# School compound microscope: one-page brief

**Who and why**
- Secondary schools need a compound microscope for looking at slides by transmitted light.
- Pupils share it in pairs, carry it between cupboard and bench, and treat it roughly.

**What it must do**
- Magnify 40, 100 and 400 times; change between them in seconds, without tools and without a new search for focus.
- Let a neighbour look without moving the instrument.
- Suit left-handed and right-handed pupils, seated.
- Bring its own light, with adjustable brightness and contrast. Many benches have no mains socket.

**Targets**
- Volume: 30,000 a year.
- Factory cost: at most €45.
- Height: at most 340 mm. Base with its controls: at most 180 x 140 mm.
- Mass: at most 2.2 kg with cells.
- Focus scale: marks worth 2.5 µm or less.
- Focus travel: at least 8 mm away from a focused slide.
- Focus effort: at most 0.15 N m at the knob, also at the ends of travel. The focus must hold when the hand lets go.
- Light: 50 hours from one set of cells that any shop sells.

**Abuse**
- A hand leans on the stage's front edge with 100 N: no damage.
- The strongest objective is run into a slide: neither may break.

**Must fit**
- Slides 76 x 26 x 1 mm with 0.17 mm cover glass.
- Objectives with the RMS thread of ISO 8038 (20.32 mm, 36 threads to the inch), threaded ends up to 5 mm long.
- Eyepieces of 23.2 mm to ISO 10937.
- Optical tube length 160 mm, within 5 mm, as a path in air.
- 5 V adapters with a 3.5 x 1.35 mm plug.

**Surroundings**
- Dry, dusty classrooms. No protection against liquids is needed.

**Design reasoning**

# From the brief to the design

## What the brief comes down to
Two demands pull apart: focus marks of 2.5 µm, and a 100 N hand on the same stage. The drive must be fine, yet give way before its teeth break. The price rules out separate coarse and fine slides.

## Decisions

**1. The stage moves; the optics stand still.** Moving the head would shift the eyepiece under the pupil's eye and put the head's weight on the drive. Here an arm carries turret and head, and a dovetail slide in its front carries the stage.

**2. The tube is inclined by 45° and turns.** With the objectives' shoulder 157.5 mm above the table and an eyepiece 27 mm high, an upright tube of 155 to 165 mm would stand 339.5 to 349.5 mm high. That leaves no margin, and a seated pupil would have to stretch. A prism tilts the beam instead. The height is 213 + (93.5 + 27 + 12.5) × cos 45° = 307 mm. For a neighbour's look, the head turns all round on a hard-anodised ring, 44.92 mm in a 45 mm bore, and three nylon-tipped set screws in the ring's groove hold it and give drag.

**3. Three objectives sit on a tilted turret.** Screwing objectives in and out is too slow. The turret's axis leans 25°, so one objective stands upright and the others swing clear. Threaded wall and gap behind it give 3.5 + 1.6 = 5.1 mm for the 5 mm threaded ends. A sprung ball drops into a rim notch for each port. Each port is cut in one clamping with its notch, so the notch sets the centring. All three objectives focus 36 mm below the shoulder, and shims of 0.1 to 0.7 mm take out scatter.

**4. One drive does coarse and fine focus.** A pinion directly on the knob shaft loses: even 12 teeth of module 0.8 lift 30 mm a turn. With an 11:1 fine drive, each of 100 marks would be worth 27 µm. So the knob turns a worm, its 24-tooth wheel turns a 21-tooth pinion, and this lifts a rack: π × 0.8 × 21/24 = 2.2 mm a turn.

For the fine drive, three 8 mm balls roll between a 2.98 mm shaft and two conical races and carry the worm shaft round. The reduction is (1 + 1/sin 30°) × (1 + 8/2.98) = 11.05, which gives 0.199 mm a turn. It needs no second slide and no further gears, which serves the price. Knobs on both ends suit either hand.

**5. The focus holds, without backlash.** The worm's lead angle is 3.8°, so it locks itself at any friction above about 0.07 and needs no brake. A return spring in line with the rack presses the slide down with 4.4 to 7.4 N and keeps both meshes on one flank.

**6. The drive slips before it breaks.** A disc spring clamps the worm wheel to the pinion, and the joint is meant to slip at 0.4 N m. At the pinion's 8.4 mm radius that is 48 N. A 100 N hand can therefore push the stage down until the slide stands on the base, unless friction in the dovetail holds it first. The weakest section of the 6061-T6 stage bracket runs through its two screw holes: 100 N × 80.5 mm on 27 x 3.5 mm gives 146 MPa, against a yield of about 240 MPa.

**7. The 40x is protected twice.** A locked stop screw ends the upward travel 0.2 mm past the focus of a 1 mm slide, with 0.33 mm left above the cover glass. For thicker slides, the 40x's lens cell retreats up to 2.5 mm against a spring of 0.5 to 0.7 N.

**8. The light is a white LED on three AA cells.** A mirror depends on the window. Two cells give 3 V, about what the LED itself drops, so three are needed. A thumbwheel on a 10 kΩ potentiometer is to dim the LED; the driver that must carry the LED's current isn't in the model yet. A plug in the socket disconnects the cells. For contrast, a stamped disc with six holes of 2 to 10 mm replaces an iris with its many leaves, again for the price.

**9. Base and arm are die-cast aluminium.** An ABS arm of the same section would bend some thirty times as far. Zinc is 2.4 times as heavy: the base's shell alone, about 340 cm² by 2 mm, would gain 0.27 kg, and with the arm's gain the mass would pass 2.2 kg.

## Making it at 30,000 a year
- **Base, arm, stage, head:** die-cast A380, with draft, cored hollows and stock on machined seats. The fixed turret dish is die-cast zinc.
- **Trim, back cover, knobs, battery lid, thumbwheel, lamp housing, prism seat:** moulded ABS with even walls. Grip rings are moulded rubber.
- **Bottom plate, stop plate, aperture disc, clips, detent leaf:** stamped.
- **Slide, gib, rack, bracket:** cut from profile or bar, one section each, then milled.
- **Sleeve, shafts, collar, barrels, lens cell, rings, eyetube, eyepiece:** turned. Fine shaft and races are also hardened and ground.
- **Pinion, worm wheel:** turned and hobbed, in brass and acetal.
- **Rotating dish:** forged brass, turned, chromed.
- **Clip posts, pivot screws, stop screw:** cold-headed, with rolled threads.
- **Springs:** coiled or bent from wire. **Boards:** etched and soldered.
- **Bought:** glass, balls, washers, screws, bushes, feet, switch, socket, potentiometer, battery holder.

## Putting it together
1. Lock the sleeve in the arm. Add shafts, balls, races, washers, collar and knobs.
2. Add gears and axle, then rack, slide and gib, greased. Add return spring, stop plate, stop screw, bracket and back cover.
3. Screw trim and arm to the base from inside. Fit and wire lamp, dimmer, switch, socket and battery holder. Close the base.
4. Clamp the turret under the arm's cup. Screw in each objective with its shim.
5. Fit condenser, aperture disc and clips to the stage, and the stage to its bracket.
6. Fit swivel ring, head and eyepiece. Focus the 40x on a 1 mm slide and lock the stop screw 0.2 mm beyond.

## Check against the brief
- **Magnification, shared focus:** to be tested with made lenses.
- **Height:** met, 307 of 340 mm.
- **Base with controls:** met, about 162 x 122 of 180 x 140 mm, counting the arm's back, thumbwheel and switch. The eyepiece reaches 94 mm from the optical axis as the head turns.
- **Mass:** estimated at about 1.9 kg; to be weighed.
- **Focus scale:** met. The index marks sit on the coarse knob, which creeps along, so a mark is worth 2.2 µm rather than 2.0, against 2.5 allowed.
- **Focus travel:** met, 10 mm below a focused 1 mm slide, where 8 are asked.
- **Focus effort:** estimated at 0.06 N m, and twice that at a stop; to be tested.
- **Focus holds:** expected from the worm's lead angle; to be tested with the grease, which may bring the friction near 0.07.
- **Cell life:** 2,000 mAh at about 20 mA is 100 hours; to be tested, since the light fades as the cells run down.
- **100 N on the stage:** the bracket holds by the sum above; the whole load path and the clutch's slip are to be tested. The front feet get over 50 N each but are rated at 3 kg, so stronger ones must be chosen.
- **40x against a slide:** to be tested.
- **Carrying, rough use:** not shown. Nothing holds the eyepiece in its tube, so a set screw must be added; knocks are to be tested.
- **Dust:** open. The greased dovetail is exposed above and below the slide; its wear with dust must be tested.
- **Slides:** met; the stage is 88 mm wide under a 76 mm slide.
- **Objective thread:** the thread is met. A 5 mm end has only 0.1 mm to spare, to be checked on the first castings.
- **Eyepiece:** met; a 23.25 mm bore, which anodising closes slightly.
- **Tube length:** met at nominal sizes only. The axis measures 149 mm, the prism's detour adds 14.8 and its glass takes off 8.3, which leaves 155.5 mm, only 0.5 mm above the limit. The tolerances from turret to eyetube must still be added up.
- **Adapter:** the plug fits the socket; the lamp is to be tested at 5 V, once its driver and the resistor that limits its current are chosen.
- **Cost:** not costed; the parts must be priced against the €45 before release. The single focus drive, aperture disc, mouldings and castings serve it.

Trade-offs that I accept:
- Coarse focus is slow, at 4.6 turns for the stroke.
- Lamp and condenser fill an aperture of only about 0.3 of the 40x's 0.65, which costs it fine detail.
- A heavy hand on the stage can lose the focus.
- The moulds of battery lid and prism seat have steep shut-offs, which may wear.

design.py (build123d, millimetres) builds the pieces and their assembly, and ends with product, the parts list, where each made piece names the folder of its shop programs. Its other words: bodies: what moves as one, the first standing still; joins: how the copies of a body hold; joints: a tree, each at 0 in the pose drawn; stops: copies that meet at the end of a range; couples: gears, screws, belts and cables; followers: pushed along until they touch; springs: their two ends; cables: drawn only; order: each copy with the way it comes from, and how far; show: about six seconds of the product at work; planet: wheels on a carrier; bends: pressed aside as the other moves; limbs: a latch, tab or flap that bends as part of its piece; yearly: how many are made in a year; spec: the ratings, loads, sizes and flows of such a product. Part 1 of 3:

FILE: design.py
"""Monocular student microscope. The optical axis is z; the arm stands at -x."""
from functools import cache
from math import acos, cos, degrees, pi, radians, sin, sqrt, tan

from build123d import *


ADD, CUT, KEEP = Mode.ADD, Mode.SUBTRACT, Mode.INTERSECT
UP, DOWN, FRONT, BACK, FAR, NEAR = (0, 0, 1), (0, 0, -1), (1, 0, 0), (-1, 0, 0), (0, 1, 0), (0, -1, 0)
SIDES = (-1, 1)
PITCH = {2: 0.4, 2.5: 0.45, 3: 0.5, 4: 0.7}
DRAFT = 1
slope = lambda angle: tan(radians(angle))
polar = lambda r, angle: (r * cos(radians(angle)), r * sin(radians(angle)))

# ---- base and trim
BASE_BACK, BASE_FRONT, BASE_HALF, BASE_R = -101, 56, 57, 8
FOOT_H, FOOT_HOLE, PLATE_T, BASE_WALL = 7, 3.4, 2.5, 2
BASE_Z, RIDGE_Z, RIDGE_T = FOOT_H + PLATE_T, 50.5, 2.5
TRIM_Z, TRIM_KNEE, TRIM_FALL, TRIM_H, TRIM_T = 46, -54, 7, 10, 2
TRIM_SEAT = 1.8  # the base steps in by this under the trim
DECK = [(-110, 23.4), (TRIM_KNEE, 23.4), (60, 28.2)]  # half the white strip between the trim's wings
FEET = [(x, 46 * s) for x in (-86, 40) for s in SIDES]
TRIM_BOSSES = [(x, 38 * s, z) for x, z in ((-72, 37), (22, 27.5)) for s in SIDES]
WHEEL_AT, WHEEL_D, WHEEL_H = (-42.5, -45.5, 19), 32, 5
SLOT_L, SLOT_H = 29, 7.2
POT_L, POT_D = 15, 6  # 9 mm potentiometer, board to shaft's end
BOARD_T = 1.6
DIMMER_Z = WHEEL_AT[2] + POT_L + BOARD_T
DIMMER_EDGE = [(-21, 6, 2), (-21, -18, 2), (21, -18, 2), (21, 6, 2)]
DIMMER_HOLES = [(17 * s, -12) for s in SIDES]
DIMMER_WIRES = {"supply": (-9, -15.5), "switch": (0, -15.5), "lamp": (9, -15.5)}
POT_PIN_Y, POT_PIN, POT_LUG, WIRE_PITCH = -7.5, 2.5, 4.4, 4.2
LAMP_BOARD_D, LAMP_BOARD_Z, LAMP_WIRES, LED_PITCH = 33, 43, (-10, 0), 2.54
LAMP_SCREWS = [(0, 12.5 * s) for s in SIDES]
LAMP_D, LAMP_H, LAMP_MOUTH = 36.4, 26.3, 14
COLLECTOR_D, COLLECTOR_Z = 16, 24.8
HOLDER_X, HOLDER_Z, HOLDER_FLOOR, CELL_PITCH, CELL_D, CELL_L = -5, 27.5, 2, 15.2, 14.3, 50.3
HOLDER_HOLES = [(18 * s, CELL_PITCH * s) for s in SIDES]
HATCH_BACK, HATCH_FRONT, HATCH_HALF, LID_SCREW_X, LID_T = -38, 30, 25.5, 35, 1.8
TONGUE_Z = PLATE_T + 0.3
SWITCH_X, SOCKET_X, PANEL_Z = -42, -64, 21

# ---- arm
ARM_FACE, ARM_HALF, ARM_BAND, ARM_TOP, BLOCK_Z = -47, 18.5, 1.5, 204, 128.5
ARM_BACK = [(-98, 46), (-111.3, ARM_TOP, 59), (-8, ARM_TOP)]
ARM_BAY = [(-8, 191.5), (-77, 191.5, 36), (-72, BLOCK_Z, 9), (ARM_FACE, BLOCK_Z), (ARM_FACE, 46)]
BAND_FRONT = [(0, 192.5), (-79, 192.5, 37), (-70.5, 93, 60), (-43.5, 46), (0, 46)]
BAND_BACK = [(-105, 114), (-94.5, 77, 150), (-81.5, 46), (-120, 46), (-120, 114)]
CUP_D, CUP_TOP, CUP_WAIST, CUP_Z, CUP_FLOOR = 50.4, 206.5, 191.2, 174.5, 179
CHANNEL_Z, CHANNEL_END, CHANNEL_HALF = 58, -55, 15  # the arm is hollow from behind
CHANNEL = [(-89, CHANNEL_Z + 0.4), (-89, 125.5, 2), (-75.3, 126, 2), (-80.2, 194, 39), (-18, 195.5), (-18, 200.5), (CHANNEL_END, 201.4), (CHANNEL_END, 230), (-140, 230), (-140, CHANNEL_Z - 1.4)]
COVER_T, COVER_SINK, COVER_SEATS = 2, 0.4, [(-94.5, 80), (-86, 178)]
POCKET_FRONT, POCKET_BACK, POCKET_HALF, POCKET_TOP = -57, -85, 15.5, 123.5
ARM_SCREWS = [(x, y * s) for x, y in ((-68.3, POCKET_HALF), (-91.3, 10)) for s in SIDES]
BED_X, DOVETAIL_HALF, DOVETAIL_ANGLE, GIB_W = -54, 15.3, 60, 2.3
DOVETAIL_RUN = 1 / slope(DOVETAIL_ANGLE)
GIB_X, GIB_SCREWS, GIB_Z, GIB_DIMPLE = -50.7, (68, 102), (53, 111), 1
GIB_Y = DOVETAIL_HALF - (GIB_X - BED_X) * DOVETAIL_RUN
STOP_X, STOP_PLATE_BACK, STOP_PLATE_T = -52.3, -61.5, 3
STOP_PLATE_Z = BLOCK_Z - STOP_PLATE_T
# No drill gets under the arm's overhang, so the stop plate has tapping screws, and their pilot holes are cored from the gear pocket
STOP_PLATE_SCREWS, PILOT_D, PILOT_Z, PILOT_BOSS, PILOT_FLUTE = [(-57.5, 12 * s) for s in SIDES], 2.5, 118.5, 6, 2.7
TAPPING_D, TAPPING_L, TAPPING_PITCH, TAPPING_SINK = 2.9, 9.5, 1.1, 6.3  # ISO 7050 ST2.9, and its countersink to ISO 15065
BED_DRAFT = 0.6  # of the rough dovetail, and of the flutes behind its bed
STOCK = 0.4  # left on the castings for machining
RUNNING_PLAY = 0.06  # between a turned shaft and its bore, taken off the shaft

# ---- focus: 2.2 mm a turn of the coarse knobs, 0.2 mm a turn of the fine ones; z of these pieces runs along +y
# The dovetail has damping grease, and so have the gears, the journals, the turret's land and both detents.
FOCUS_X, FOCUS_Z = -74.5, 91.5
MODULE, WORM_D, WHEEL_TEETH, PINION_TEETH, BACKLASH = 0.8, 12, 24, 21, 0.08
LEAD = pi * MODULE
HELIX = degrees(MODULE / WORM_D)
GEAR_Y, GEAR_Z = 3, FOCUS_Z - (WORM_D + MODULE * WHEEL_TEETH) / 2
WORM_HALF, WHEEL_W, AXLE_D = 6, 5, 5
BALL_D, FINE_D, BUSH_BORE, RACE_CONE, BALL_Z = 8, 2.98, 3, 30, 26.5
BALL_R, BALL_SLOT, BALL_FLOAT = (BALL_D + FINE_D) / 2, BALL_D + 0.05, 0.4  # the balls lie in slots, so that only the races place them along the shaft
REDUCTION = (1 + 1 / sin(radians(RACE_CONE))) * (1 + BALL_D / FINE_D)
race_z = lambda d: BALL_Z + BALL_D / 2 / cos(radians(RACE_CONE)) - (d / 2 - BALL_R) * slope(RACE_CONE)
COARSE_STEP = LEAD * PINION_TEETH / WHEEL_TEETH
STAGE_DOWN, STAGE_UP = -6.5, 3.7  # a 1 mm slide is in focus at 3.5; the stop screw keeps its cover glass 0.3 from the 40x
HUB_Z, WEB_T, SHAFT_END, FLATS, FINE_END, FINE_FLAT = 36, 3, 42, 8.5, 54.5, 0.5
KNOB_BACK, KNOB_FRONT, DIAL_Z, DIAL_TOP, DIAL_D = 24, 44.5, 42.6, 57, 34.5
KNOB_SCREW_Z = 49.5
WAVE_T, WAVE_H, WAVE_GAP, SLEEVE_END = 0.25, 0.9, 0.75, 32.5  # a wave washer is 1.6 high when free, and gives 42 N in the gap
RACE_WASHERS = 3  # nested, they close the races with 126 N, which wedges the balls on the fine shaft: the drive slips at 0.24 N m
# The worm locks itself, so the tension washer only takes up end play: 17 N on PTFE. The shaft drags 0.06 N m in all, a quarter of what the balls can drive.
TENSION_T, TENSION_GAP = 0.2, 0.95
RACE_TOP = SLEEVE_END - WAVE_GAP - (RACE_WASHERS - 1) * WAVE_T
RACE_FLOOR = 2 * BALL_Z - RACE_TOP
SLEEVE_D, SLEEVE_FIT, SLEEVE_BORE, WINDOW_Y, WINDOW_W = 18, 17.97, 14, 4.8, 17
KNOB_THREAD, COVER_THREAD, COLLAR_THREAD = (10, 0.75), (26, 0.75), (SLEEVE_D, 1)
# A turned piece is its outside and its inside, each (diameter, z, chamfer) from top to bottom.
# Sleeve, ball drive, shafts and gears lie inside the arm and the knobs
SLEEVE = [(25, SLEEVE_END, 0.3), (25, 31), (26, 30.5), (26, ARM_HALF + ARM_BAND, 0.3), (SLEEVE_FIT, ARM_HALF + ARM_BAND), (SLEEVE_FIT, -31, 0.6)], [(22.2, SLEEVE_END), (22.2, RACE_FLOOR), (SLEEVE_BORE, RACE_FLOOR), (SLEEVE_BORE, -31)]
RACE = [(22.1, RACE_TOP), (22.1, race_z(21))], [(14.2, RACE_TOP), (14.2, race_z(14.2)), (21, race_z(21))]
RACE_COVER = [(30, HUB_Z - 1, 0.5), (30, 26.5, 0.3)], [(14.2, HUB_Z - 1), (14.2, SLEEVE_END), (25.25, SLEEVE_END), (25.25, 31.2), (26, 31.2), (26, 26.5)]
COLLAR_FACE, COLLAR_END, COLLAR_HOLE_Z, TOMMY_Z = -20.4, 1 + TENSION_GAP - HUB_Z, -22.9, -22.2
COLLAR = [(32, COLLAR_FACE, 0.3), (32, COLLAR_END, 0.5)], [(SLEEVE_D, COLLAR_FACE), (SLEEVE_D, COLLAR_END)]
JOURNAL_D = SLEEVE_BORE - RUNNING_PLAY
SHAFT_ENDS = [[(10, s * SHAFT_END, 0.5), (10, s * HUB_Z), (JOURNAL_D, s * HUB_Z, 0.3)] for s in SIDES]
WORM_NECKS = [[(d, GEAR_Y + s * (WORM_HALF + z)) for d, z in ((JOURNAL_D, 4), (9.8, 4), (9.8, 0), (WORM_D + 2 * MODULE, 0))] for s in SIDES]
WORM_SHAFT = SHAFT_ENDS[1] + WORM_NECKS[1] + WORM_NECKS[0][::-1] + SHAFT_ENDS[0][::-1], [(6, SHAFT_END, 0.3), (6, SHAFT_END - 4), (5, SHAFT_END - 4), (5, 4 - SHAFT_END), (6, 4 - SHAFT_END), (6, -SHAFT_END, 0.3)]
FINE_SHAFT = [(FINE_D, FINE_END, 0.2), (FINE_D, -FINE_END, 0.2)], []
PINION_FACE, PINION_TIP = (9.8, 15.8), MODULE * (PINION_TEETH + 2)  # z of wheel and pinion runs along +x
# Slip clutch: a disc spring clamps the worm wheel with 270 N. It slips at 0.4 N m, or 48 N at the stage, which saves the teeth at a stop and doubles the knob's drag there
CLUTCH_THREAD, CLUTCH_WASHER_T, CLUTCH_T, CLUTCH_GAP = (8, 0.75), 1.6, 0.6, 0.85
CLUTCH_Z = -WHEEL_W / 2 - CLUTCH_WASHER_T
PINION_FRONT, PINION_BACK = 16.95, -9.4  # a curved washer behind the pinion holds it against the pocket's front wall
PINION = [(9, PINION_FRONT), (9, PINION_FACE[1]), (PINION_TIP, PINION_FACE[1]), (PINION_TIP, PINION_FACE[0]), (14, PINION_FACE[0]), (14, WHEEL_W / 2), (CLUTCH_THREAD[0], WHEEL_W / 2), (CLUTCH_THREAD[0], PINION_BACK, 0.4)], [(5.05, PINION_FRONT), (5.05, PINION_BACK)]
WORM_WHEEL = [(MODULE * (WHEEL_TEETH + 2), s * WHEEL_W / 2) for s in (1, -1)], [(CLUTCH_THREAD[0] + 0.1, s * WHEEL_W / 2) for s in (1, -1)]
RACK_Y, RACK_W, RACK_H, RACK_Z, RACK_GAPS = GEAR_Y - MODULE * PINION_TEETH / 2, 10, 6, (58, 96.5), range(-4, 6)
RACK_MID = RACK_Y + MODULE - RACK_H / 2
RACK_SCREWS = (RACK_Z[0] + 3.2, RACK_Z[1] - 3.2)
SLIDE_FACE, SLIDE_Z, SLIDE_PLAY = -46.5, (RIDGE_Z - STAGE_DOWN, 109), 0.02  # the gib is set to a film of grease, at 2 N of drag
# In line with the rack, a spring presses the slide down with 4.4 to 7.4 N: both meshes stay on one flank, and the stage follows the knob either way
RETURN_AT, RETURN_SEAT, GUIDE_D, GUIDE_L = (-50.2, RACK_Y), 96.5, 2.5, 24
RETURN_SPRING = dict(wire=0.5, outer=4.2, active_coils=36, free_length=50, fitted_length=STOP_PLATE_Z - RETURN_SEAT)
BRACKET_T, BRACKET_HALF, SHELF_X, SHELF_T, BRACKET_SCREWS = 4.5, 18, -29, 3.5, (66, 97)
STOP_L, LOCK_NUT_H = 20.5, 3.5
LOCK_NUT_SINK = 0.3  # the countersink takes the run-out of the stop screw's thread, so that the stop can be set 1 mm either way
STOP_SCREW = [(6, 6, 0.3), (6, 0), (3, 0), (3, -STOP_L, 0.3)], []
LOCK_NUT = [(6, LOCK_NUT_H, 0.3), (6, 0, 0.3)], [(3, LOCK_NUT_H, LOCK_NUT_SINK), (3, 0, LOCK_NUT_SINK)]

# ---- stage
STAGE_BACK, STAGE_FRONT, STAGE_HALF, STAGE_Z, STAGE_TOP, STAGE_T = -45, 47.5, 44, 105.5, 117, 3
SHELF_Z, STAGE_SCREWS = STAGE_Z + STOCK, [(-36, 9 * s) for s in SIDES]  # the stage's milled seat
POSTS = [(-31.5, 27 * s) for s in SIDES]
POST_H, CLIP_T, CLIP_W, CLIP_R, CLIP_HOLE, GLASS_T = 8, 0.3, 8, 1.5, 4.7, 1
CLIP = [(-13.5, POST_H - CLIP_T), (6.5, POST_H - CLIP_T), (13.5, 2.7), (43, GLASS_T - 0.05), (46, 2.4)]  # its underside, as it sits on a slide
CLIP_FREE = 6  # it is formed so many degrees further at its first bend: the free toe lies 2.9 below the stage's top, and presses the slide with 0.55 N, about what the coil spring holds against the post's head
CLIP_SWING = [-183.8, 105.7]  # either way until it meets the arm
CLIP_SPRING = dict(wire=0.6, outer=6.2, active_coils=4, free_length=11.5, fitted_length=POST_H - CLIP_T)
POST = [(7, POST_H + 4, 0.3), (7, POST_H), (4.5, POST_H), (4.5, 0), (3, 0), (3, -6, 0.3)], []
PIVOT_L, PIVOT_WASHER = 4.7, 0.6
PIVOT_WASHER_T, DISC_WASHER_T = 0.15, 0.12  # 8 N on the turret and 4 N on the disc, light enough for their detents to pull them home
PIVOT = [(9.5, 2, 0.4), (9.5, 0), (4.95, 0), (4.95, -PIVOT_L), (3, -PIVOT_L), (3, -PIVOT_L - 5.5, 0.3)], []
SLOT_W, SLOT_DEPTH = 1, 1  # screwdriver slots
DISC_D, DISC_T, DISC_Z, APERTURE_R, APERTURES = 63, 2, 103, 22, (10, 8, 6, 4, 3, 2)
DISC_AT, NOTCH = polar(APERTURE_R, 60), 1.3
CONDENSER_D, CONDENSER_Z = 12, 115.8
# The detent wire lies along the disc's tangent, so that the disc turns alike both ways
WIRE_D, WIRE_Z, WIRE_NOTCH, WIRE_FREE = 0.8, 104.3, -30, 3.7  # formed so many degrees further than it sits, it presses with 1.5 N
WIRE_MOVES = [(2, 100, 1.2), (1.5, -52, 1.2), (23, -190, 2)]  # feed, bend, radius: nose, knee, eye
WIRE_NOSE = Vector(*DISC_AT, WIRE_Z) + Vector(polar(DISC_D / 2 - NOTCH + (WIRE_MOVES[0][2] + WIRE_D / 2) * sqrt(2), WIRE_NOTCH))
WIRE_HEADING = Vector(polar(1, WIRE_NOTCH - 140))
WIRE_START = WIRE_NOSE + Vector(polar(WIRE_MOVES[0][2], WIRE_NOTCH - 230)) - WIRE_HEADING * WIRE_MOVES[0][0]

# ---- turret and objectives: the turret's origin is where its axis meets the optical axis
TILT, APEX_Z, SHOULDER, SEAT_DEPTH, SEAT_D = 25, 199.5, 42, 1.2, 22
RMS_D, SPIGOT_D, RMS_PITCH = 20.32, 20.25, 25.4 / 36  # RMS objective thread of ISO 8038, 0.8 in x 36, in the port and on the objective
DISH_D, RIM_H, DISH_WALL, DISH_T = 57, 3.6, 5.2, 4.3
SPIGOT_ROOM = 1.8  # between the dishes, so that the longest RMS spigot, 5 mm, passes
cone_z = lambda d: d / 2 * slope(TILT) - (SHOULDER + SEAT_DEPTH) / cos(radians(TILT))
JOINT_Z, DISH_FLOOR = cone_z(DISH_D) + RIM_H, cone_z(14) + DISH_WALL
HUB_END = DISH_FLOOR + 0.2
DISH_MOUTH = DISH_D - 2 * (DISH_WALL - RIM_H) / slope(TILT)
SINK_Z = HUB_END - PIVOT_L + PIVOT_WASHER
TURRET_DISH = [(DISH_D, JOINT_Z), (DISH_D, cone_z(DISH_D)), (14, cone_z(14))], [(DISH_MOUTH, JOINT_Z), (14, DISH_FLOOR), (5, DISH_FLOOR), (5, SINK_Z), (10.5, SINK_Z), (10.5, cone_z(14))]
NOTCH_D, NOTCH_R = 2.5, DISH_D / 2 + 0.6
RING_Z, BOSS_D, CLAMP_THREAD = 172, 25.4, (18, 0.75)
BRASS_RING = [(27.5, CUP_Z, 0.2), (27.5, RING_Z, 0.2)], [(18.1, CUP_Z), (18.1, RING_Z)]
CLAMP = [(22, CUP_FLOOR + 2.5, 0.3), (22, CUP_FLOOR), (CLAMP_THREAD[0], CUP_FLOOR), (CLAMP_THREAD[0], 166, 0.5)], [(14, CUP_FLOOR + 2.5), (14, 166)]
DETENT_D, LEAF_T, LEAF_W, LEAF_HOLE, LEAF_SCREW_Z, LEAF_SCREW_Y = 3, 0.3, 8.8, 2.6, 169.6, 2.2
LEAF_ROOT = LEAF_SCREW_Z - 2.5
LEAF_FREE = 3.3  # the leaf is formed so many degrees (0.55 mm) further than it sits: 6.4 N on the ball centre the dish with 140 N mm, against 35 of friction
DETENT_AT = (Pos(0, 0, APEX_Z) * Rot(0, -TILT, 0) * Pos(-NOTCH_R - 0.42, 0, JOINT_Z - RIM_H / 2)).position
LEAF_X = DETENT_AT.X - sqrt(DETENT_D**2 - LEAF_HOLE**2) / 2
LEAF = [(-LEAF_W / 2, LEAF_SCREW_Z + 2.2, 0.8), (-LEAF_W / 2, LEAF_ROOT), (-2.4, DETENT_AT.Z - 2.5, 2), (2.4, DETENT_AT.Z - 2.5, 2), (LEAF_W / 2, LEAF_ROOT), (LEAF_W / 2, LEAF_SCREW_Z + 2.2, 0.8)]
# Objectives 4x/0.10, 10x/0.25 (Lister) and 40x/0.65 (Amici): z = 0 is the turret's shoulder. Each images a specimen 36 mm below it,
# under a 0.17 cover glass and through the prism, into the eyepiece's field stop. The bores below the lenses are the stops.
# Lenses: diameter, z of the lower vertex, then upward radius (0 is flat), thickness, glass, radius and so on
LENSES = {"4x lens": (8, -1.9, 29.2, 1.2, "SF2", 10.8, 2.5, "N-BK7", -20.17),
          "10x front lens": (7.2, -28.3, 0, 1, "F2", 8.7, 2.4, "N-BK7", -7.5),
          "10x rear lens": (9, -13.8, 88, 1, "F2", 11.6, 2.6, "N-BK7", -14.9),
          "40x front lens": (4, -35.25, 0, 2.1, "N-SK16", -2.15),
          "40x middle lens": (5.6, -31.88, 0, 0.8, "SF4", 4.81, 2.4, "N-BK7", -5.13),
          "40x rear lens": (7, -27.3, 44, 1, "SF4", 19.3, 2.3, "N-BK7", -10.7)}
GRIP_H, GRIP_D, GRIP_SEAT, GRIP_BORE, STOP_THREAD = 6.6, 18.8, 16.4, 16, (16, 0.5)  # the grip rings are stretched on
SHIM_T, RELIEF_Z = 0.4, 0.7  # each objective's shim is chosen, 0.1 to 0.7 in steps of 0.02, to make it parfocal
SPIGOT = [(SPIGOT_D, 3.5, 0.4), (SPIGOT_D, RELIEF_Z), (19.3, RELIEF_Z), (19.3, -SHIM_T), (21.5, -SHIM_T, 0.2)]
STOP_SEAT = [(16, 3.5), (16, 0.6), (15.5, 0.6), (15.5, -0.5)]
CELL_BORE = 14  # the 40x's sprung cell slides in it
GRIP_Z = {4: -20.5, 10: -25.6, 40: -27.6}
waist = lambda step, z: [(21.5, step, 0.7), (18, step), (18, z + GRIP_H), (GRIP_SEAT, z + GRIP_H), (GRIP_SEAT, z), (18, z)]


def lens_face(name, upper, d):
    """Height of a lens's lower (0) or upper (1) face at a diameter."""
    _, z, *layers = LENSES[name]
    r = layers[-upper]
    return z + upper * sum(layers[1::3]) + (r and r * (1 - sqrt(1 - (d / 2 / r) ** 2)))


def lens_seat(name, opening, play=0.05, upper=0):
    """The step that a lens rests on. It is centred in its play on a spindle, and cemented."""
    z = round(lens_face(name, upper, opening), 2)
    return [(LENSES[name][0] + play, z), (opening, z)][::-1 if upper else 1]


def bore(top, steps, bottom):
    return [(steps[0][0], top), *steps, (steps[-1][0], bottom)]


BARRELS = {4: (SPIGOT + waist(-12, GRIP_Z[4]) + [(18, -23, 0.6)], STOP_SEAT + bore(-0.5, lens_seat("4x lens", 7), -23)),
           10: (SPIGOT + waist(-16.5, GRIP_Z[10]) + [(18, -28.3, 0.6), (9.6, -28.3), (9.6, -29.3, 0.3)], STOP_SEAT + bore(-0.5, lens_seat("10x rear lens", 7.25) + lens_seat("10x front lens", 6), -29.3)),
           40: (SPIGOT + waist(-16.5, GRIP_Z[40]) + [(18, -30.5, 0.6), (15.4, -30.5), (15.4, -32, 0.3)], STOP_SEAT + bore(-0.5, [(CELL_BORE, -29), (12.5, -29)], -32))}

STOP_RING = [(16, 3.3, 0.3), (16, 0.8), (15.2, 0.8), (15.2, -0.5)], [(9, 3.3), (9, -0.5)]
CELL_TRAVEL, CELL_SEAT = 2.5, -17
CELL_SPRING = dict(wire=0.5, outer=13, active_coils=4, free_length=24, fitted_length=-0.5 - CELL_SEAT)
# The 40x's front lens goes in from below and centres itself with its dome. Probes in three cross holes push the middle lens until a star shows no coma.
CELL_TOP, CELL_TIP = -0.5 - CELL_TRAVEL, -35.3
CELL_STEPS = lens_seat("40x rear lens", 5.8) + lens_seat("40x middle lens", 3.5, 0.2) + lens_seat("40x front lens", 3.5, upper=1)
CELL = [(11.4, CELL_TOP, 0.3), (11.4, CELL_SEAT), (CELL_BORE - RUNNING_PLAY, CELL_SEAT), (CELL_BORE - RUNNING_PLAY, -29), (12.4, -29), (12.4, -34), (6, CELL_TIP)], bore(CELL_TOP, CELL_STEPS, CELL_TIP)

# ---- head: z = 0 is its lower face
HEAD_Z, HEAD_TURN, HEAD_D, HEAD_BAND, HEAD_H, HEAD_BORE, BORE_H = 210.5, 1, 53.4, 5.5, 26.9, 45, 6.3
GROOVE_Z, GROOVE_D, RING_TOP, RING_D = 3, 42, 5.8, HEAD_BORE - 0.08
SWIVEL_RING = [(RING_D, RING_TOP, 0.2), (RING_D, GROOVE_Z + 2), (GROOVE_D, GROOVE_Z + 0.8), (GROOVE_D, GROOVE_Z - 0.8), (RING_D, GROOVE_Z - 2), (RING_D, 0), (CUP_D, 0, 0.2), (CUP_D, CUP_TOP - HEAD_Z, 0.2)], [(31, RING_TOP), (31, CUP_TOP - HEAD_Z)]
RING_SCREWS = [polar(18.7, a) for a in (60, 180, 300)]
HEAD_SCREWS, HEAD_SCREW_L, TIP_L = (90, 210, 330), 5, 0.75  # their nylon tips drag in the groove; the ring is hard anodised and greased
INCLINE, CROSSING, TUBE_D, TUBE_SEAT, TUBE_FOOT, TUBE_END, TUBE_THREAD = 45, 2.5, 26, 20.5, 16, 93.5, (20, 0.75)
PRISM = [(-6.5, 0), (10.5, 17), (13.2, 17), (13.2, 13), (7.8, 0)]  # 45 degree deviation prism
PRISM_W, PRISM_Z, SEAT_TOP = 13, CROSSING - 17, 8.5
SEAT_SCREWS = [(11.4 * s, 3) for s in SIDES]
EYE_SEAT, EYE_BARREL = 23.25, 23.18  # once anodised, the 23.2 mm eyepiece fit of ISO 10937, F8 on h8
EYETUBE = [(TUBE_D, TUBE_END, 0.3), (TUBE_D, TUBE_SEAT), (19, TUBE_SEAT), (19, TUBE_SEAT - 1.2), (20, TUBE_SEAT - 1.2), (20, TUBE_FOOT, 0.4)], [(EYE_SEAT, TUBE_END, 0.3), (EYE_SEAT, TUBE_END - 28), (17, TUBE_END - 28), (17, TUBE_FOOT)]
EYE_TOP, EYE_LENS_Z, FIELD_LENS_Z, EYE_THREAD = 27, 24.5, 8.3, (22, 0.5)
FIELD_LENS, EYE_LENS = (20, 1.6, 2.6), (20, 5, 2.1)  # together f 23.6, focused on the field stop 10 below the shoulder
EYE_THREAD_END = EYE_LENS_Z - 0.6
EYEPIECE = [(25.6, EYE_TOP, 0.3), (25.6, 0, 0.3), (EYE_BARREL, 0), (EYE_BARREL, -20, 0.5)], [(22, EYE_TOP), (22, EYE_THREAD_END), (21.5, EYE_THREAD_END), (21.5, EYE_THREAD_END - 1), (20.1, EYE_THREAD_END - 1), (20.1, FIELD_LENS_Z), (18, FIELD_LENS_Z), (18, -9), (16, -9), (16, -10), (21, -10), (21, -20)]
EYE_RING = [(22, EYE_TOP, 0.2), (22, EYE_LENS_Z, 0.3)], [(16, EYE_TOP, 0.3), (16, EYE_LENS_Z)]


def rise(d, rim, bulge, at):
    """Thickness of a lens at the diameter `at`."""
    r = (d * d / 4 + bulge**2) / (2 * bulge)
    return rim + bulge - r + sqrt(r * r - at * at / 4)


SPACER_Z = (EYE_LENS_Z - rise(*EYE_LENS, 18.4), FIELD_LENS_Z + rise(*FIELD_LENS, 18.4))
SPACER = [(20, z) for z in SPACER_Z], [(18.4, z) for z in SPACER_Z]

FOCUS = Location((FOCUS_X, 0, FOCUS_Z), (-90, 0, 0))
GEARS = Location((FOCUS_X, GEAR_Y, GEAR_Z), (0, 90, 0))
TURRET = Location((0, 0, APEX_Z), (0, -TILT, 0))
PORTS = {power: Rot(0, 0, angle) * Rot(0, TILT, 0) * Pos(0, 0, -SHOULDER) for power, angle in ((10, 0), (40, 120), (4, 240))}
UPRIGHT = TURRET.inverse()
HEAD = Location((0, 0, HEAD_Z), (0, 0, HEAD_TURN))
TUBE = Location((0, 0, CROSSING), (INCLINE, 0, 0))
DIMMER = Location((*WHEEL_AT[:2], DIMMER_Z), (180, 0, 0))
FLIP = Rot(180, 0, 0)


# ---- features
def outline(points):
    """A polygon of (x, y) or (x, y, corner radius)."""
    with BuildSketch() as sketch:
        Polygon(*[p[:2] for p in points], align=None)
        for p in points:
            if len(p) > 2:
                fillet(sketch.vertices().sort_by_distance((*p[:2], 0))[0], p[2])
    return sketch.sketch


def rectangle(x0, x1, y0, y1, *radius):
    return [(x0, y0, *radius), (x1, y0, *radius), (x1, y1, *radius), (x0, y1, *radius)]


def prism(points, plane, length, taper=0, mode=ADD):
    """Extrudes an outline from a plane."""
    with BuildPart() as solid:
        extrude(outline(points), length)
        if taper:
            draft(solid.faces().filter_by(Axis.Z, reverse=True), Plane.XY, taper)
    add(solid.part.moved(plane.location), mode=mode)


def chamfered(profile, side):
    """The corners of a turned profile with its chamfers worked out; side is -1 outside and 1 inside."""
    points = [Vector(p[0] / 2, p[1]) for p in profile]
    points = [points[0] + Vector(side, 0), *points, points[-1] + Vector(side, 0)]
    out = []
    for p, before, here, after in zip(profile, points, points[1:], points[2:]):
        out += [here + (v - here).normalized() * p[2] for v in (before, after)] if len(p) > 2 else [here]
    return [(round(2 * v.X, 4), round(v.Y, 4)) for v in out]


def contours(profile):
    outside, inside = profile
    return chamfered(outside, -1), chamfered(inside, 1) if inside else [(0, outside[0][1]), (0, outside[-1][1])]


def spin(*profile, mode=ADD):
    """Revolves a turned profile about z."""
    outside, inside = contours(profile)
    revolve(Plane.XZ * outline([(d / 2, z) for d, z in dict.fromkeys(outside + inside[::-1])]), Axis.Z, mode=mode)


def hollow(*points):
    """Cuts a ring or recess of (r, z, corner radius) about z."""
    revolve(Plane.XZ * outline(points), Axis.Z, mode=CUT)


def turned(profile, holes=()):
    with BuildPart() as piece:
        spin(*profile)
        drill(holes)
    return piece.part


def seat(at, way):
    return Plane(at, z_dir=way).location


def pin(at, way, d, length, draft=0, mode=ADD):
    """A round boss or hole of diameter d at `at`, which widens along `way` by its draft."""
    with Locations(seat(at, way)):
        if draft:
            Cone(d / 2, d / 2 + length * slope(draft), length, align=(Align.CENTER, Align.CENTER, Align.MIN), mode=mode)
        else:
            Cylinder(d / 2, length, align=(Align.CENTER, Align.CENTER, Align.MIN), mode=mode)


def drilled(at, along, d, depth, **more):
    return dict(at=list(at), along=list(along), d=d, depth=depth, **more)


def tapped(at, along, d, depth, pitch=None):
    pitch = pitch or PITCH[d]
    return drilled(at, along, round((d - pitch) * 20) / 20, depth + 1.5 * pitch + 0.1, tap=d, tap_depth=depth, pitch=pitch)


def relieved(at, along, d, depth):
    """A tapped hole whose mouth is opened for a shoulder screw's run-out."""
    return [drilled(at, along, d + 0.1, 0.8), tapped(Vector(at) + Vector(along) * 0.8, along, d, depth - 0.8)]


def sunk(at, along, d, depth):
    return drilled(at, along, d + 0.3, depth, countersink=round(2.24 * d + 0.1, 2))


def drill(holes):
    for h in holes:
        pin(h["at"], h["along"], h.get("ream", h["d"]), h["depth"], mode=CUT)
        if "tap" in h:
            pin(h["at"], h["along"], h["tap"], h["tap_depth"], mode=CUT)
        if "countersink" in h:
            pin(h["at"], h["along"], h["countersink"], (h["countersink"] - h["d"]) / 2, -45, CUT)


def flutes(count, start, end, d):
    """Round flutes about z, whose cutter's axis runs from start to end (r, z)."""
    way = Vector(end[0] - start[0], 0, end[1] - start[1])
    with PolarLocations(0, count):
        pin((start[0], 0, start[1]), way, d, way.length, mode=CUT)


def dome(*points, mode=ADD):
    """Revolves a profile of (r, z); a pair of points is an arc through the first to the second."""
    with BuildSketch(Plane.XZ) as sketch:
        with BuildLine():
            here = points[0]
            for p in (*points[1:], points[0]):
                here = (ThreePointArc(here, *p) if isinstance(p, list) else Line(here, p)) @ 1
        make_face()
    revolve(sketch.sketch, Axis.Z, mode=mode)


# ---- base
@cache
def slab(inset, drop, bottom=BASE_Z):
    """The base's outer form, set in at the sides and lowered at the top."""
    with BuildPart() as form:
        prism(rectangle(BASE_BACK + inset, BASE_FRONT - inset, inset - BASE_HALF, BASE_HALF - inset, BASE_R - inset), Plane.XY.offset(bottom), 45, DRAFT)
        top = TRIM_Z - drop
        prism([(-140, 0), (-140, top), (TRIM_KNEE, top), (90, top - (90 - TRIM_KNEE) * slope(TRIM_FALL)), (90, 0)], Plane.XZ.offset(-90), 180, mode=KEEP)
    return form.part


@cache
def ridge(wall):
    with BuildPart() as form:
        for z, front, half in ((30, 37, 28.5), (RIDGE_Z, 22, 21.5)):
            with BuildSketch(Plane.XY.offset(z - wall)):
                add(outline(rectangle(-110, front - wall / 2, 0.7 * wall - half, half - 0.7 * wall, 4 - wall / 2)))
        loft()
        add(slab(TRIM_SEAT + wall, -20), mode=KEEP)
    return form.part


@cache
def deck(play):
    with BuildPart() as form:
        prism([(x, y + play) for x, y in DECK] + [(x, -y - play) for x, y in DECK[::-1]], Plane.XY, 60)
        add(slab(TRIM_SEAT - play, -10 * play), mode=KEEP)
    return form.part


def rounded(form, radius):
    """Rounds the rim of a form's top."""
    edges = [e for face in form.faces() if face.normal_at().Z > 0.9 for e in face.edges()]
    return form.fillet(radius, [e for e in edges if edges.count(e) == 1])


def ceiling(x):
    return TRIM_Z - max(x - TRIM_KNEE, 0) * slope(TRIM_FALL) - TRIM_T - BASE_WALL / 2


def panel(x):
    """A place on the outside of the base's far wall."""
    return Location((x, BASE_HALF - (PANEL_Z - BASE_Z) * slope(DRAFT), PANEL_Z), (DRAFT - 90, 0, 0))


@cache
def wheel_slot():
    with BuildPart() as slot:
        x, z = WHEEL_AT[0], WHEEL_AT[2] + WHEEL_H / 2
        prism(rectangle(x - SLOT_L / 2, x + SLOT_L / 2, z - SLOT_H / 2, z + SLOT_H / 2), Plane.XZ.offset(BASE_HALF - 3), 40)
    return slot.part


@cache
def panel_holes():
    with BuildPart() as holes:
        prism(rectangle(SWITCH_X - 6.85, SWITCH_X + 6.85, PANEL_Z - 4.25, PANEL_Z + 4.25), Plane.XZ.offset(-BASE_HALF - 37), 40)
        pin((SOCKET_X, BASE_HALF - 3, PANEL_Z), FAR, 8.2, 40)
    return holes.part


DIMMER_SCREWS = [(DIMMER * Pos(x, y)).position for x, y in DIMMER_HOLES]
HOLDER_SCREWS = [(HOLDER_X + x, y, HOLDER_Z) for x, y in HOLDER_HOLES]
LAMP_BOSS_Z = LAMP_BOARD_Z + BOARD_T
BASE_HOLES = [*[tapped((x, y, BASE_Z), UP, 3, 7) for x, y in FEET], *[tapped(at, UP, 3, 7.5) for at in HOLDER_SCREWS], *[tapped(at, UP, 2.5, 4.2) for at in DIMMER_SCREWS],
              *[drilled((x, y, RIDGE_Z), DOWN, 4.5, 3) for x, y in ARM_SCREWS], *[drilled((x, y, RIDGE_Z), DOWN, 3.2, 6.5) for x, y in LAMP_SCREWS],
              *[drilled((x, y, z), DOWN, 3.2, 2.5) for x, y, z in TRIM_BOSSES]]


@cache
def base_casting():
    with BuildPart() as base:
        add([slab(0, TRIM_H + 0.2), slab(TRIM_SEAT, TRIM_T), deck(0), ridge(0)])
        add([rounded(form, 1) for form in (slab(BASE_WALL, TRIM_H + 0.2 + BASE_WALL), slab(TRIM_SEAT + BASE_WALL, TRIM_T + BASE_WALL), ridge(RIDGE_T))], mode=CUT)
        for x, y in FEET:
            pin((x, y, BASE_Z), UP, 6, ceiling(x) - BASE_Z, DRAFT)
        for at in HOLDER_SCREWS:
            pin(at, UP, 6, RIDGE_Z - 1 - HOLDER_Z, DRAFT)
        for at in DIMMER_SCREWS:
            pin(at, UP, 5.5, ceiling(at.X) - at.Z, 2)
        for x, y in LAMP_SCREWS:
            pin((x, y, LAMP_BOSS_Z), UP, 6, 4.5, 2)
        for x, y, z in TRIM_BOSSES:  # wells for the trim's bosses
            pin((x, y, z - 2), UP, 10.6, ceiling(x) - z + 2, 2)
            pin((x, y, z), UP, 6.6, 12, 2, CUT)
        pin((0, 0, RIDGE_Z - 3), UP, 12, 4, 3, CUT)
        add([wheel_slot(), panel_holes()], mode=CUT)
    return base.part


def make_base():
    with BuildPart() as base:
        add(base_casting())
        drill(BASE_HOLES)
    return base.part


def make_trim():
    with BuildPart() as trim:
        add(rounded(slab(-0.3, 0), 0.8))
        add([slab(-1, TRIM_H), slab(TRIM_SEAT - 0.2, TRIM_T), deck(0.2)], mode=CUT)
        for x, y, z in TRIM_BOSSES:
            pin((x, y, z), UP, 5.8, ceiling(x) + 2 - z, DRAFT)
            pin((x, y, z), UP, 2.35, 7.9, -0.5, CUT)
    return trim.part


PLATE = rectangle(BASE_BACK, BASE_FRONT, -BASE_HALF, BASE_HALF, BASE_R)
HATCH = rectangle(HATCH_BACK, HATCH_FRONT, -HATCH_HALF, HATCH_HALF, 2)
PLATE_HOLES = [tapped((LID_SCREW_X, 0, 0), UP, 2.5, PLATE_T + 1)]


def make_bottom_plate():
    with BuildPart() as plate:
        with BuildSketch():
            add(outline(PLATE))
            add(outline(HATCH), mode=CUT)
            with Locations(*FEET):
                Circle(FOOT_HOLE / 2, mode=CUT)
        extrude(amount=PLATE_T)
        drill(PLATE_HOLES)
    return plate.part


def make_battery_lid():
    with BuildPart() as lid:
        prism(rectangle(HATCH_BACK - 3, LID_SCREW_X + 5, -HATCH_HALF - 2.5, HATCH_HALF + 2.5, 3), Plane.XY.offset(-LID_T), LID_T)
        x, top = HATCH_BACK + 0.2, TONGUE_Z
        prism(rectangle(x - 5, x, -14, 14), Plane.XY.offset(-LID_T), LID_T, mode=CUT)
        prism([(x, -1), (x + 1.8, -1), (x + 1.8, 0), (x + 1.7, top + 1.5), (x - 2.7, top + 1.5), (x - 2.7, top), (x + 0.1, top), (x, 0)], Plane.XZ.offset(-12), 24)  # tongue
        for x in (HOLDER_X - 10, HOLDER_X + 10):  # ribs keep the cells in
            prism(rectangle(x - 0.6, x + 0.6, -20, 20), Plane.XY, HOLDER_Z - HOLDER_FLOOR - CELL_D - FOOT_H - 0.3, DRAFT)
        pin((LID_SCREW_X, 0, 0), DOWN, 2.9, LID_T, mode=CUT)
    return lid.part


def make_lamp_housing():
    with BuildPart() as housing:
        dome((0, 0), (LAMP_D / 2, 0), [(17.2, 9), (14.6, 18)], (14.2, 18), [(13, 21.8), (11.2, 24.8)], [(10.1, 25.9), (8.6, LAMP_H)], (0, LAMP_H))
        flutes(12, (24.5, 0), (20.2, 21), 12)
        flutes(28, (15.3, 19), (12.1, 25.6), 2.2)
        dome((0, 0), (LAMP_D / 2 - 2, 0), [(14.9, 9), (12.4, 17.5)], [(11, 20.8), (COLLECTOR_D / 2 + 0.12, COLLECTOR_Z - 1.7)], (COLLECTOR_D / 2 + 0.12, COLLECTOR_Z), (0, COLLECTOR_Z), mode=CUT)
        pin((0, 0, COLLECTOR_Z), UP, LAMP_MOUTH, 2, mode=CUT)
        for x, y in LAMP_SCREWS:
            with BuildPart(mode=Mode.PRIVATE) as boss:
                prism(rectangle(-2.9, 2.9, -3.1, 7, 2.5), Plane((x, y, 22), x_dir=(-y, 0, 0), z_dir=DOWN), 22, 0.6)
                dome((0, 0), (LAMP_D / 2 - 1.2, 0), [(15.7, 9), (13.2, 17.5)], (10, 23), (0, 23), mode=KEEP)
            add(boss.part)
            pin((x, y, 0), UP, 2.35, 15, -0.5, CUT)
    return housing.part


def make_thumbwheel():
    with BuildPart() as wheel:
        pin((0, 0, 0), UP, WHEEL_D, WHEEL_H, -DRAFT)
        flutes(36, (WHEEL_D / 2 + 0.3, -1), (WHEEL_D / 2 + 0.15, WHEEL_H + 1), 1.9)
        hollow((4.9, 0), (WHEEL_D / 2 - 2.5, 0), (WHEEL_D / 2 - 2.6, WHEEL_H - 2, 0.8), (5, WHEEL_H - 2, 0.8))
        extrude(splined(POT_D - 0.08), WHEEL_H, mode=CUT)
    return wheel.part


def splined(d):
    """The 18 teeth of a potentiometer's shaft."""
    return outline([polar(d / 2 - 0.3 * (k % 2), 10 * k) for k in range(36)])


def flatted(d, flat):
    with BuildSketch() as sketch:
        Circle(d / 2)
        with Locations((0, flat + d / 2)):
            Rectangle(d, d, mode=CUT)
    return sketch.sketch


def make_dimmer_board():
    with BuildPart() as board:
        with BuildSketch():
            add(outline(DIMMER_EDGE))
            with Locations(*DIMMER_HOLES):
                Circle(2.7 / 2, mode=CUT)
            with Locations((0, POT_PIN_Y)), GridLocations(POT_PIN, 0, 3, 1):
                Circle(0.5, mode=CUT)
            with Locations((0, -0.5)), GridLocations(2 * POT_LUG, 0, 2, 1):
                SlotOverall(2.1, 1.8, rotation=90, mode=CUT)
            with Locations(*DIMMER_WIRES.values()), GridLocations(WIRE_PITCH, 0, 2, 1):
                Circle(0.85 / 2, mode=CUT)
        extrude(amount=BOARD_T)
    return board.part


def make_lamp_board():
    with BuildPart() as board:
        with BuildSketch():
            Circle(LAMP_BOARD_D / 2)
            with Locations(*LAMP_SCREWS):
                Circle(3.2 / 2, mode=CUT)
            with GridLocations(LED_PITCH, 0, 2, 1):
                Circle(0.45, mode=CUT)
            with Locations(LAMP_WIRES), GridLocations(0, WIRE_PITCH, 1, 2):
                Circle(0.85 / 2, mode=CUT)
        extrude(amount=BOARD_T)
    return board.part


# ---- arm
def between_walls(play):
    return [(x, s * (CHANNEL_HALF - play + (CHANNEL_END - x) * slope(1.5))) for x, s in ((-150, -1), (0, -1), (0, 1), (-150, 1))]


@cache
def channel():
    """The hollow behind the arm, drawn toward -x."""
    with BuildPart() as core:
        prism(CHANNEL, Plane.XZ.offset(-30), 60)
        prism(between_walls(0), Plane.XY, 250, mode=KEEP)
        fillet([e for e in core.edges() if abs(e.center().Y) > 10 and CHANNEL[0][0] - 1 < e.center().X < -30 and e.center().Z < 198], 1.2)
        pin((0, 0, CUP_Z), UP, CUP_D + 0.6, 40, mode=CUT)
        for x, z in COVER_SEATS:
            pin((x, 0, z), FRONT, 6, 25, 1.5, CUT)
    return core.part


def dovetail(x0, x1, y0, y1):
    """A section between two dovetail flanks that stand at y0 and y1 on the bed."""
    return [(x, y - s * (x - BED_X) * DOVETAIL_RUN) for x, y, s in ((x0, y0, -1), (x1, y0, -1), (x1, y1, 1), (x0, y1, 1))]


@cache
def pocket():
    """The gear pocket, the slot for the rack, the rough dovetail and the stop plate's pilot holes, all drawn downward."""
    with BuildPart() as core:
        foot = Plane.XY.offset(RIDGE_Z - 1)
        prism(rectangle(POCKET_BACK, POCKET_FRONT, -POCKET_HALF, POCKET_HALF, 6), foot, POCKET_TOP - foot.origin.Z, DRAFT)
        for x, y in ARM_SCREWS[:2]:
            pin((x, y, foot.origin.Z), UP, 7, 80, DRAFT, CUT)
        prism(rectangle(POCKET_FRONT - 3, BED_X + 3, RACK_MID - 4.3, RACK_MID + 4.3), foot, RACK_Z[1] + STAGE_UP + 1 - foot.origin.Z, DRAFT)
        prism(dovetail(BED_X + STOCK / 2, -40, STOCK - DOVETAIL_HALF, DOVETAIL_HALF - STOCK), foot, 82, BED_DRAFT)
        half, r = PILOT_FLUTE / 2, PILOT_D / 2
        flute = [(-PILOT_BOSS, -half), (half, -half, r), (half, half, r), (-PILOT_BOSS, half)]
        for x, y in STOP_PLATE_SCREWS:  # a boss hangs from the roof, and a flute in the front wall leads up to its hole
            pin((x, y, PILOT_Z), UP, PILOT_BOSS, POCKET_TOP - PILOT_Z, 2 * DRAFT, CUT)
            prism(flute, Plane((x, y, PILOT_Z), FRONT, DOWN), PILOT_Z - foot.origin.Z, -BED_DRAFT)
            pin((x, y, PILOT_Z), UP, PILOT_D, STOP_PLATE_Z + STOCK - PILOT_Z, -0.5)
    return core.part


@cache
def cup_room():
    with BuildPart() as room:
        spin([(45, CUP_TOP + STOCK), (44, 193), (25, CUP_FLOOR), (17.5, CUP_FLOOR), (17.2, CUP_Z)], [])
        for x, y in RING_SCREWS:
            prism(rectangle(-3.5, 8, -3.5, 3.5, 3.3), Plane((x, y, CUP_FLOOR), (x, y, 0), UP), CUP_TOP + STOCK - CUP_FLOOR, 1.5, CUT)
    return room.part

@cache
def arm_casting():
    with BuildPart() as arm:
        prism(ARM_BACK + ARM_BAY, Plane.XZ, ARM_HALF, 1.5)
        with BuildPart() as band:  # the raised band that sweeps down past the knobs
            with BuildSketch(Plane.XZ.offset(ARM_HALF)):
                add(Plane.XZ.offset(ARM_HALF).to_local_coords(arm.faces().sort_by(Axis.Y)[0]))
                add([outline(BAND_FRONT), outline(BAND_BACK)], mode=CUT)
            extrude(amount=ARM_BAND)
            draft(band.faces().filter_by(Axis.Y, reverse=True), Plane.XZ.offset(ARM_HALF), 35)
        pin((FOCUS_X, -ARM_HALF - ARM_BAND, FOCUS_Z), FAR, 30, ARM_BAND + 0.5, 30)
        split(bisect_by=Plane((0, 0, RIDGE_Z - 2 * STOCK), FRONT, Vector(UP).rotate(Axis.X, -DRAFT)))
        mirror(about=Plane.XZ)
        dome((0, CUP_Z), (12.3, CUP_Z), [(20.4, 181.4), (CUP_D / 2, CUP_WAIST)], (CUP_D / 2, CUP_TOP + STOCK), (0, CUP_TOP + STOCK))
        with Locations(TURRET):  # flat that clears the turret
            pin((0, 0, JOINT_Z + DISH_T + 0.3), DOWN, 50, 5, mode=CUT)
        add([channel(), pocket(), cup_room()], mode=CUT)
        for s in SIDES:
            pin((FOCUS_X, s * 21, FOCUS_Z), (0, -s, 0), SLEEVE_D - 0.5, 21, -DRAFT, CUT)
    return arm.part


ARM_HOLES = [drilled((FOCUS_X, -ARM_HALF - ARM_BAND, FOCUS_Z), FAR, SLEEVE_D - 0.3, 42, ream=SLEEVE_D), drilled((BED_X, GEAR_Y, GEAR_Z), BACK, AXLE_D - 0.2, 38, ream=AXLE_D - 0.02),
             drilled((0, 0, CUP_FLOOR), DOWN, CLAMP_THREAD[0] + 0.1, 6), tapped((CHANNEL[0][0], 0, FOCUS_Z), FRONT, 4, 6.2),
             *[tapped((x, y, RIDGE_Z), UP, 4, 9.6) for x, y in ARM_SCREWS], *[tapped((x, y, CUP_TOP), DOWN, 2.5, 7) for x, y in RING_SCREWS],
             *[tapped((GIB_X, ARM_HALF, z), NEAR, 2.5, 6.7) for z in GIB_SCREWS], *[tapped((x, 0, z), FRONT, 2.5, 5) for x, z in COVER_SEATS]]


def make_arm():
    with BuildPart() as arm:
        add(arm_casting())
        split(bisect_by=Plane.XY.offset(RIDGE_Z))
        split(bisect_by=Plane.XY.offset(CUP_TOP), keep=Keep.BOTTOM)
        prism(dovetail(BED_X, -45, -DOVETAIL_HALF, DOVETAIL_HALF), Plane.XY, BLOCK_Z + 1, mode=CUT)
        prism(rectangle(STOP_PLATE_BACK, -40, -25, 25), Plane.XY.offset(STOP_PLATE_Z), 5, mode=CUT)
        drill(ARM_HOLES)
    return arm.part


def back_form(inset, beyond=0):
    """All that lies further than `inset` inside the arm's back, between the cover's ends or on beyond the lower one."""
    (x0, z0), (x1, z1, r), _ = ARM_BACK
    lean, low, front = (x0 - x1) / (z1 - z0), CHANNEL_Z + 0.5 - beyond, CHANNEL_END - 0.3
    x = lambda z: x0 - (z - z0) * lean + inset * sqrt(1 + lean**2)
    with BuildPart() as form:
        prism([(x(low), low), (x(z1 - inset), z1 - inset, r - inset), (0, z1 - inset), (0, low)], Plane.XZ.offset(-40), 80)
        split(bisect_by=Plane.YZ.offset(front), keep=Keep.BOTTOM)
    return form.part


def make_back_cover():
    with BuildPart() as cover:
        add(back_form(COVER_SINK))
        prism(between_walls(0.2), Plane.XY, 250, mode=KEEP)
        with BuildPart(mode=Mode.PRIVATE) as room:
            add(back_form(COVER_SINK + COVER_T))
            for x, z in COVER_SEATS:
                pin((x, 0, z), BACK, 9, 20, DRAFT, CUT)
        add(room.part, mode=CUT)
        for x, z in COVER_SEATS:
            pin((x - COVER_T, 0, z), BACK, 5.6, 20, DRAFT, CUT)
            pin((x, 0, z), BACK, 2.9, COVER_T, mode=CUT)
    return cover.part


STOP_PLATE = rectangle(STOP_PLATE_BACK + 0.2, ARM_FACE - 0.3, 0.1 - ARM_HALF, ARM_HALF - 0.1, 1.5)
STOP_PLATE_HOLES = [tapped((STOP_X, 0, STOP_PLATE_T), DOWN, 3, STOP_PLATE_T + 1), *[drilled((x, y, STOP_PLATE_T), DOWN, TAPPING_D + 0.3, STOP_PLATE_T + 0.5, countersink=TAPPING_SINK) for x, y in STOP_PLATE_SCREWS],
                    drilled((*RETURN_AT, STOP_PLATE_T), DOWN, GUIDE_D - 0.2, STOP_PLATE_T + 1, ream=GUIDE_D - 0.02)]


def make_stop_plate():
    with BuildPart() as plate:
        prism(STOP_PLATE, Plane.XY, STOP_PLATE_T)
        drill(STOP_PLATE_HOLES)
    return plate.part


# ---- focus
RACK_X = BED_X + SLIDE_PLAY
SLIDE = dovetail(RACK_X, SLIDE_FACE, SLIDE_PLAY - DOVETAIL_HALF, DOVETAIL_HALF - GIB_W - SLIDE_PLAY)
SLIDE_HOLES = [*[tapped((SLIDE_FACE, 0, z), BACK, 3, 8.6) for z in BRACKET_SCREWS], *[sunk((SLIDE_FACE, RACK_MID, z), BACK, 2.5, 8) for z in RACK_SCREWS],
               drilled((*RETURN_AT, SLIDE_Z[1]), DOWN, RETURN_SPRING["outer"] + 0.3, SLIDE_Z[1] - RETURN_SEAT)]
GIB = [(x, DOVETAIL_HALF - w - (x - BED_X) * DOVETAIL_RUN) for x, w in ((BED_X + 0.1, 0.1), (-47.6, 0.1), (-47.6, GIB_W), (BED_X + 0.1, GIB_W))]
GIB_HOLES = [drilled((GIB_X, GIB_Y + 2, z), NEAR, 3.2, 2 + GIB_DIMPLE - 1.6 / slope(59)) for z in GIB_SCREWS]
RACK_HOLES = [tapped((RACK_X, RACK_MID, z), BACK, 2.5, 6) for z in RACK_SCREWS]


def make_slide():
    with BuildPart() as slide:
        prism(SLIDE, Plane.XY.offset(SLIDE_Z[0]), SLIDE_Z[1] - SLIDE_Z[0])
        drill(SLIDE_HOLES)
    return slide.part


def make_gib():
    with BuildPart() as gib:
        prism(GIB, Plane.XY.offset(GIB_Z[0]), GIB_Z[1] - GIB_Z[0])
        drill(GIB_HOLES)
        for z in GIB_SCREWS:  # the drill's point seats the set screw
            pin((GIB_X, GIB_Y - GIB_DIMPLE, z), FAR, 0, 1.6 / slope(59), 59, CUT)
    return gib.part


def tooth_gap(line, middle, play):
    """The gap between two straight-sided teeth that point to +y from the pitch line."""
    half = lambda y: LEAD / 4 + play / 2 + y * slope(20)
    return [(middle + s * half(y), line + y) for s, y in ((-1, -1.25 * MODULE), (1, -1.25 * MODULE), (1, 1.1 * MODULE), (-1, 1.1 * MODULE))]


def make_rack():
    with BuildPart() as rack:
        prism(rectangle(RACK_X - RACK_W, RACK_X, RACK_MID - RACK_H / 2, RACK_MID + RACK_H / 2), Plane.XY.offset(RACK_Z[0]), RACK_Z[1] - RACK_Z[0])
        for k in RACK_GAPS:
            prism(tooth_gap(RACK_Y, GEAR_Z + k * LEAD, BACKLASH), Plane((RACK_X, 0, 0), UP, BACK), RACK_W, mode=CUT)
        drill(RACK_HOLES)
    return rack.part


def gear(teeth):
    """An involute wheel with a tooth on +x."""
    pitch, base = MODULE * teeth / 2, MODULE * teeth / 2 * cos(radians(20))
    involute = lambda r: degrees(tan(a := acos(min(base / r, 1))) - a)
    half = lambda r: 90 / teeth - degrees(BACKLASH / 2 / pitch) + involute(pitch) - involute(r)
    root, flank = pitch - 1.25 * MODULE, (base, pitch + 0.1 * MODULE, pitch + MODULE)
    with BuildSketch() as wheel:
        with BuildLine():
            for a in [360 * k / teeth for k in range(teeth)]:
                for s in SIDES:
                    Line(polar(root, a + s * half(base)), polar(base, a + s * half(base)))
                    ThreePointArc(*[polar(r, a + s * half(r)) for r in flank])
                ThreePointArc(*[polar(flank[2], a + s * half(flank[2])) for s in (-1, 0, 1)])
                ThreePointArc(*[polar(root, a + b) for b in (half(base), 180 / teeth, 360 / teeth - half(base))])
        make_face()
    return wheel.face()


def make_pinion():
    with BuildPart() as pinion:
        spin(*PINION)
        with BuildSketch(Plane.XY.offset(PINION_FACE[0])):
            Circle(PINION_TIP)
            add(gear(PINION_TEETH), mode=CUT)
        extrude(amount=PINION_FACE[1] - PINION_FACE[0], mode=CUT)
    return pinion.part


def make_worm_wheel():
    twist = degrees(WHEEL_W * slope(HELIX) / (MODULE * WHEEL_TEETH / 2))
    with BuildPart() as wheel:
        add(Solid.extrude_linear_with_rotation(Location((0, 0, -WHEEL_W / 2), (0, 0, -twist / 2)) * gear(WHEEL_TEETH), (0, 0, 0), (0, 0, WHEEL_W), twist))
        Hole(WORM_WHEEL[1][0][0] / 2)
    return wheel.part
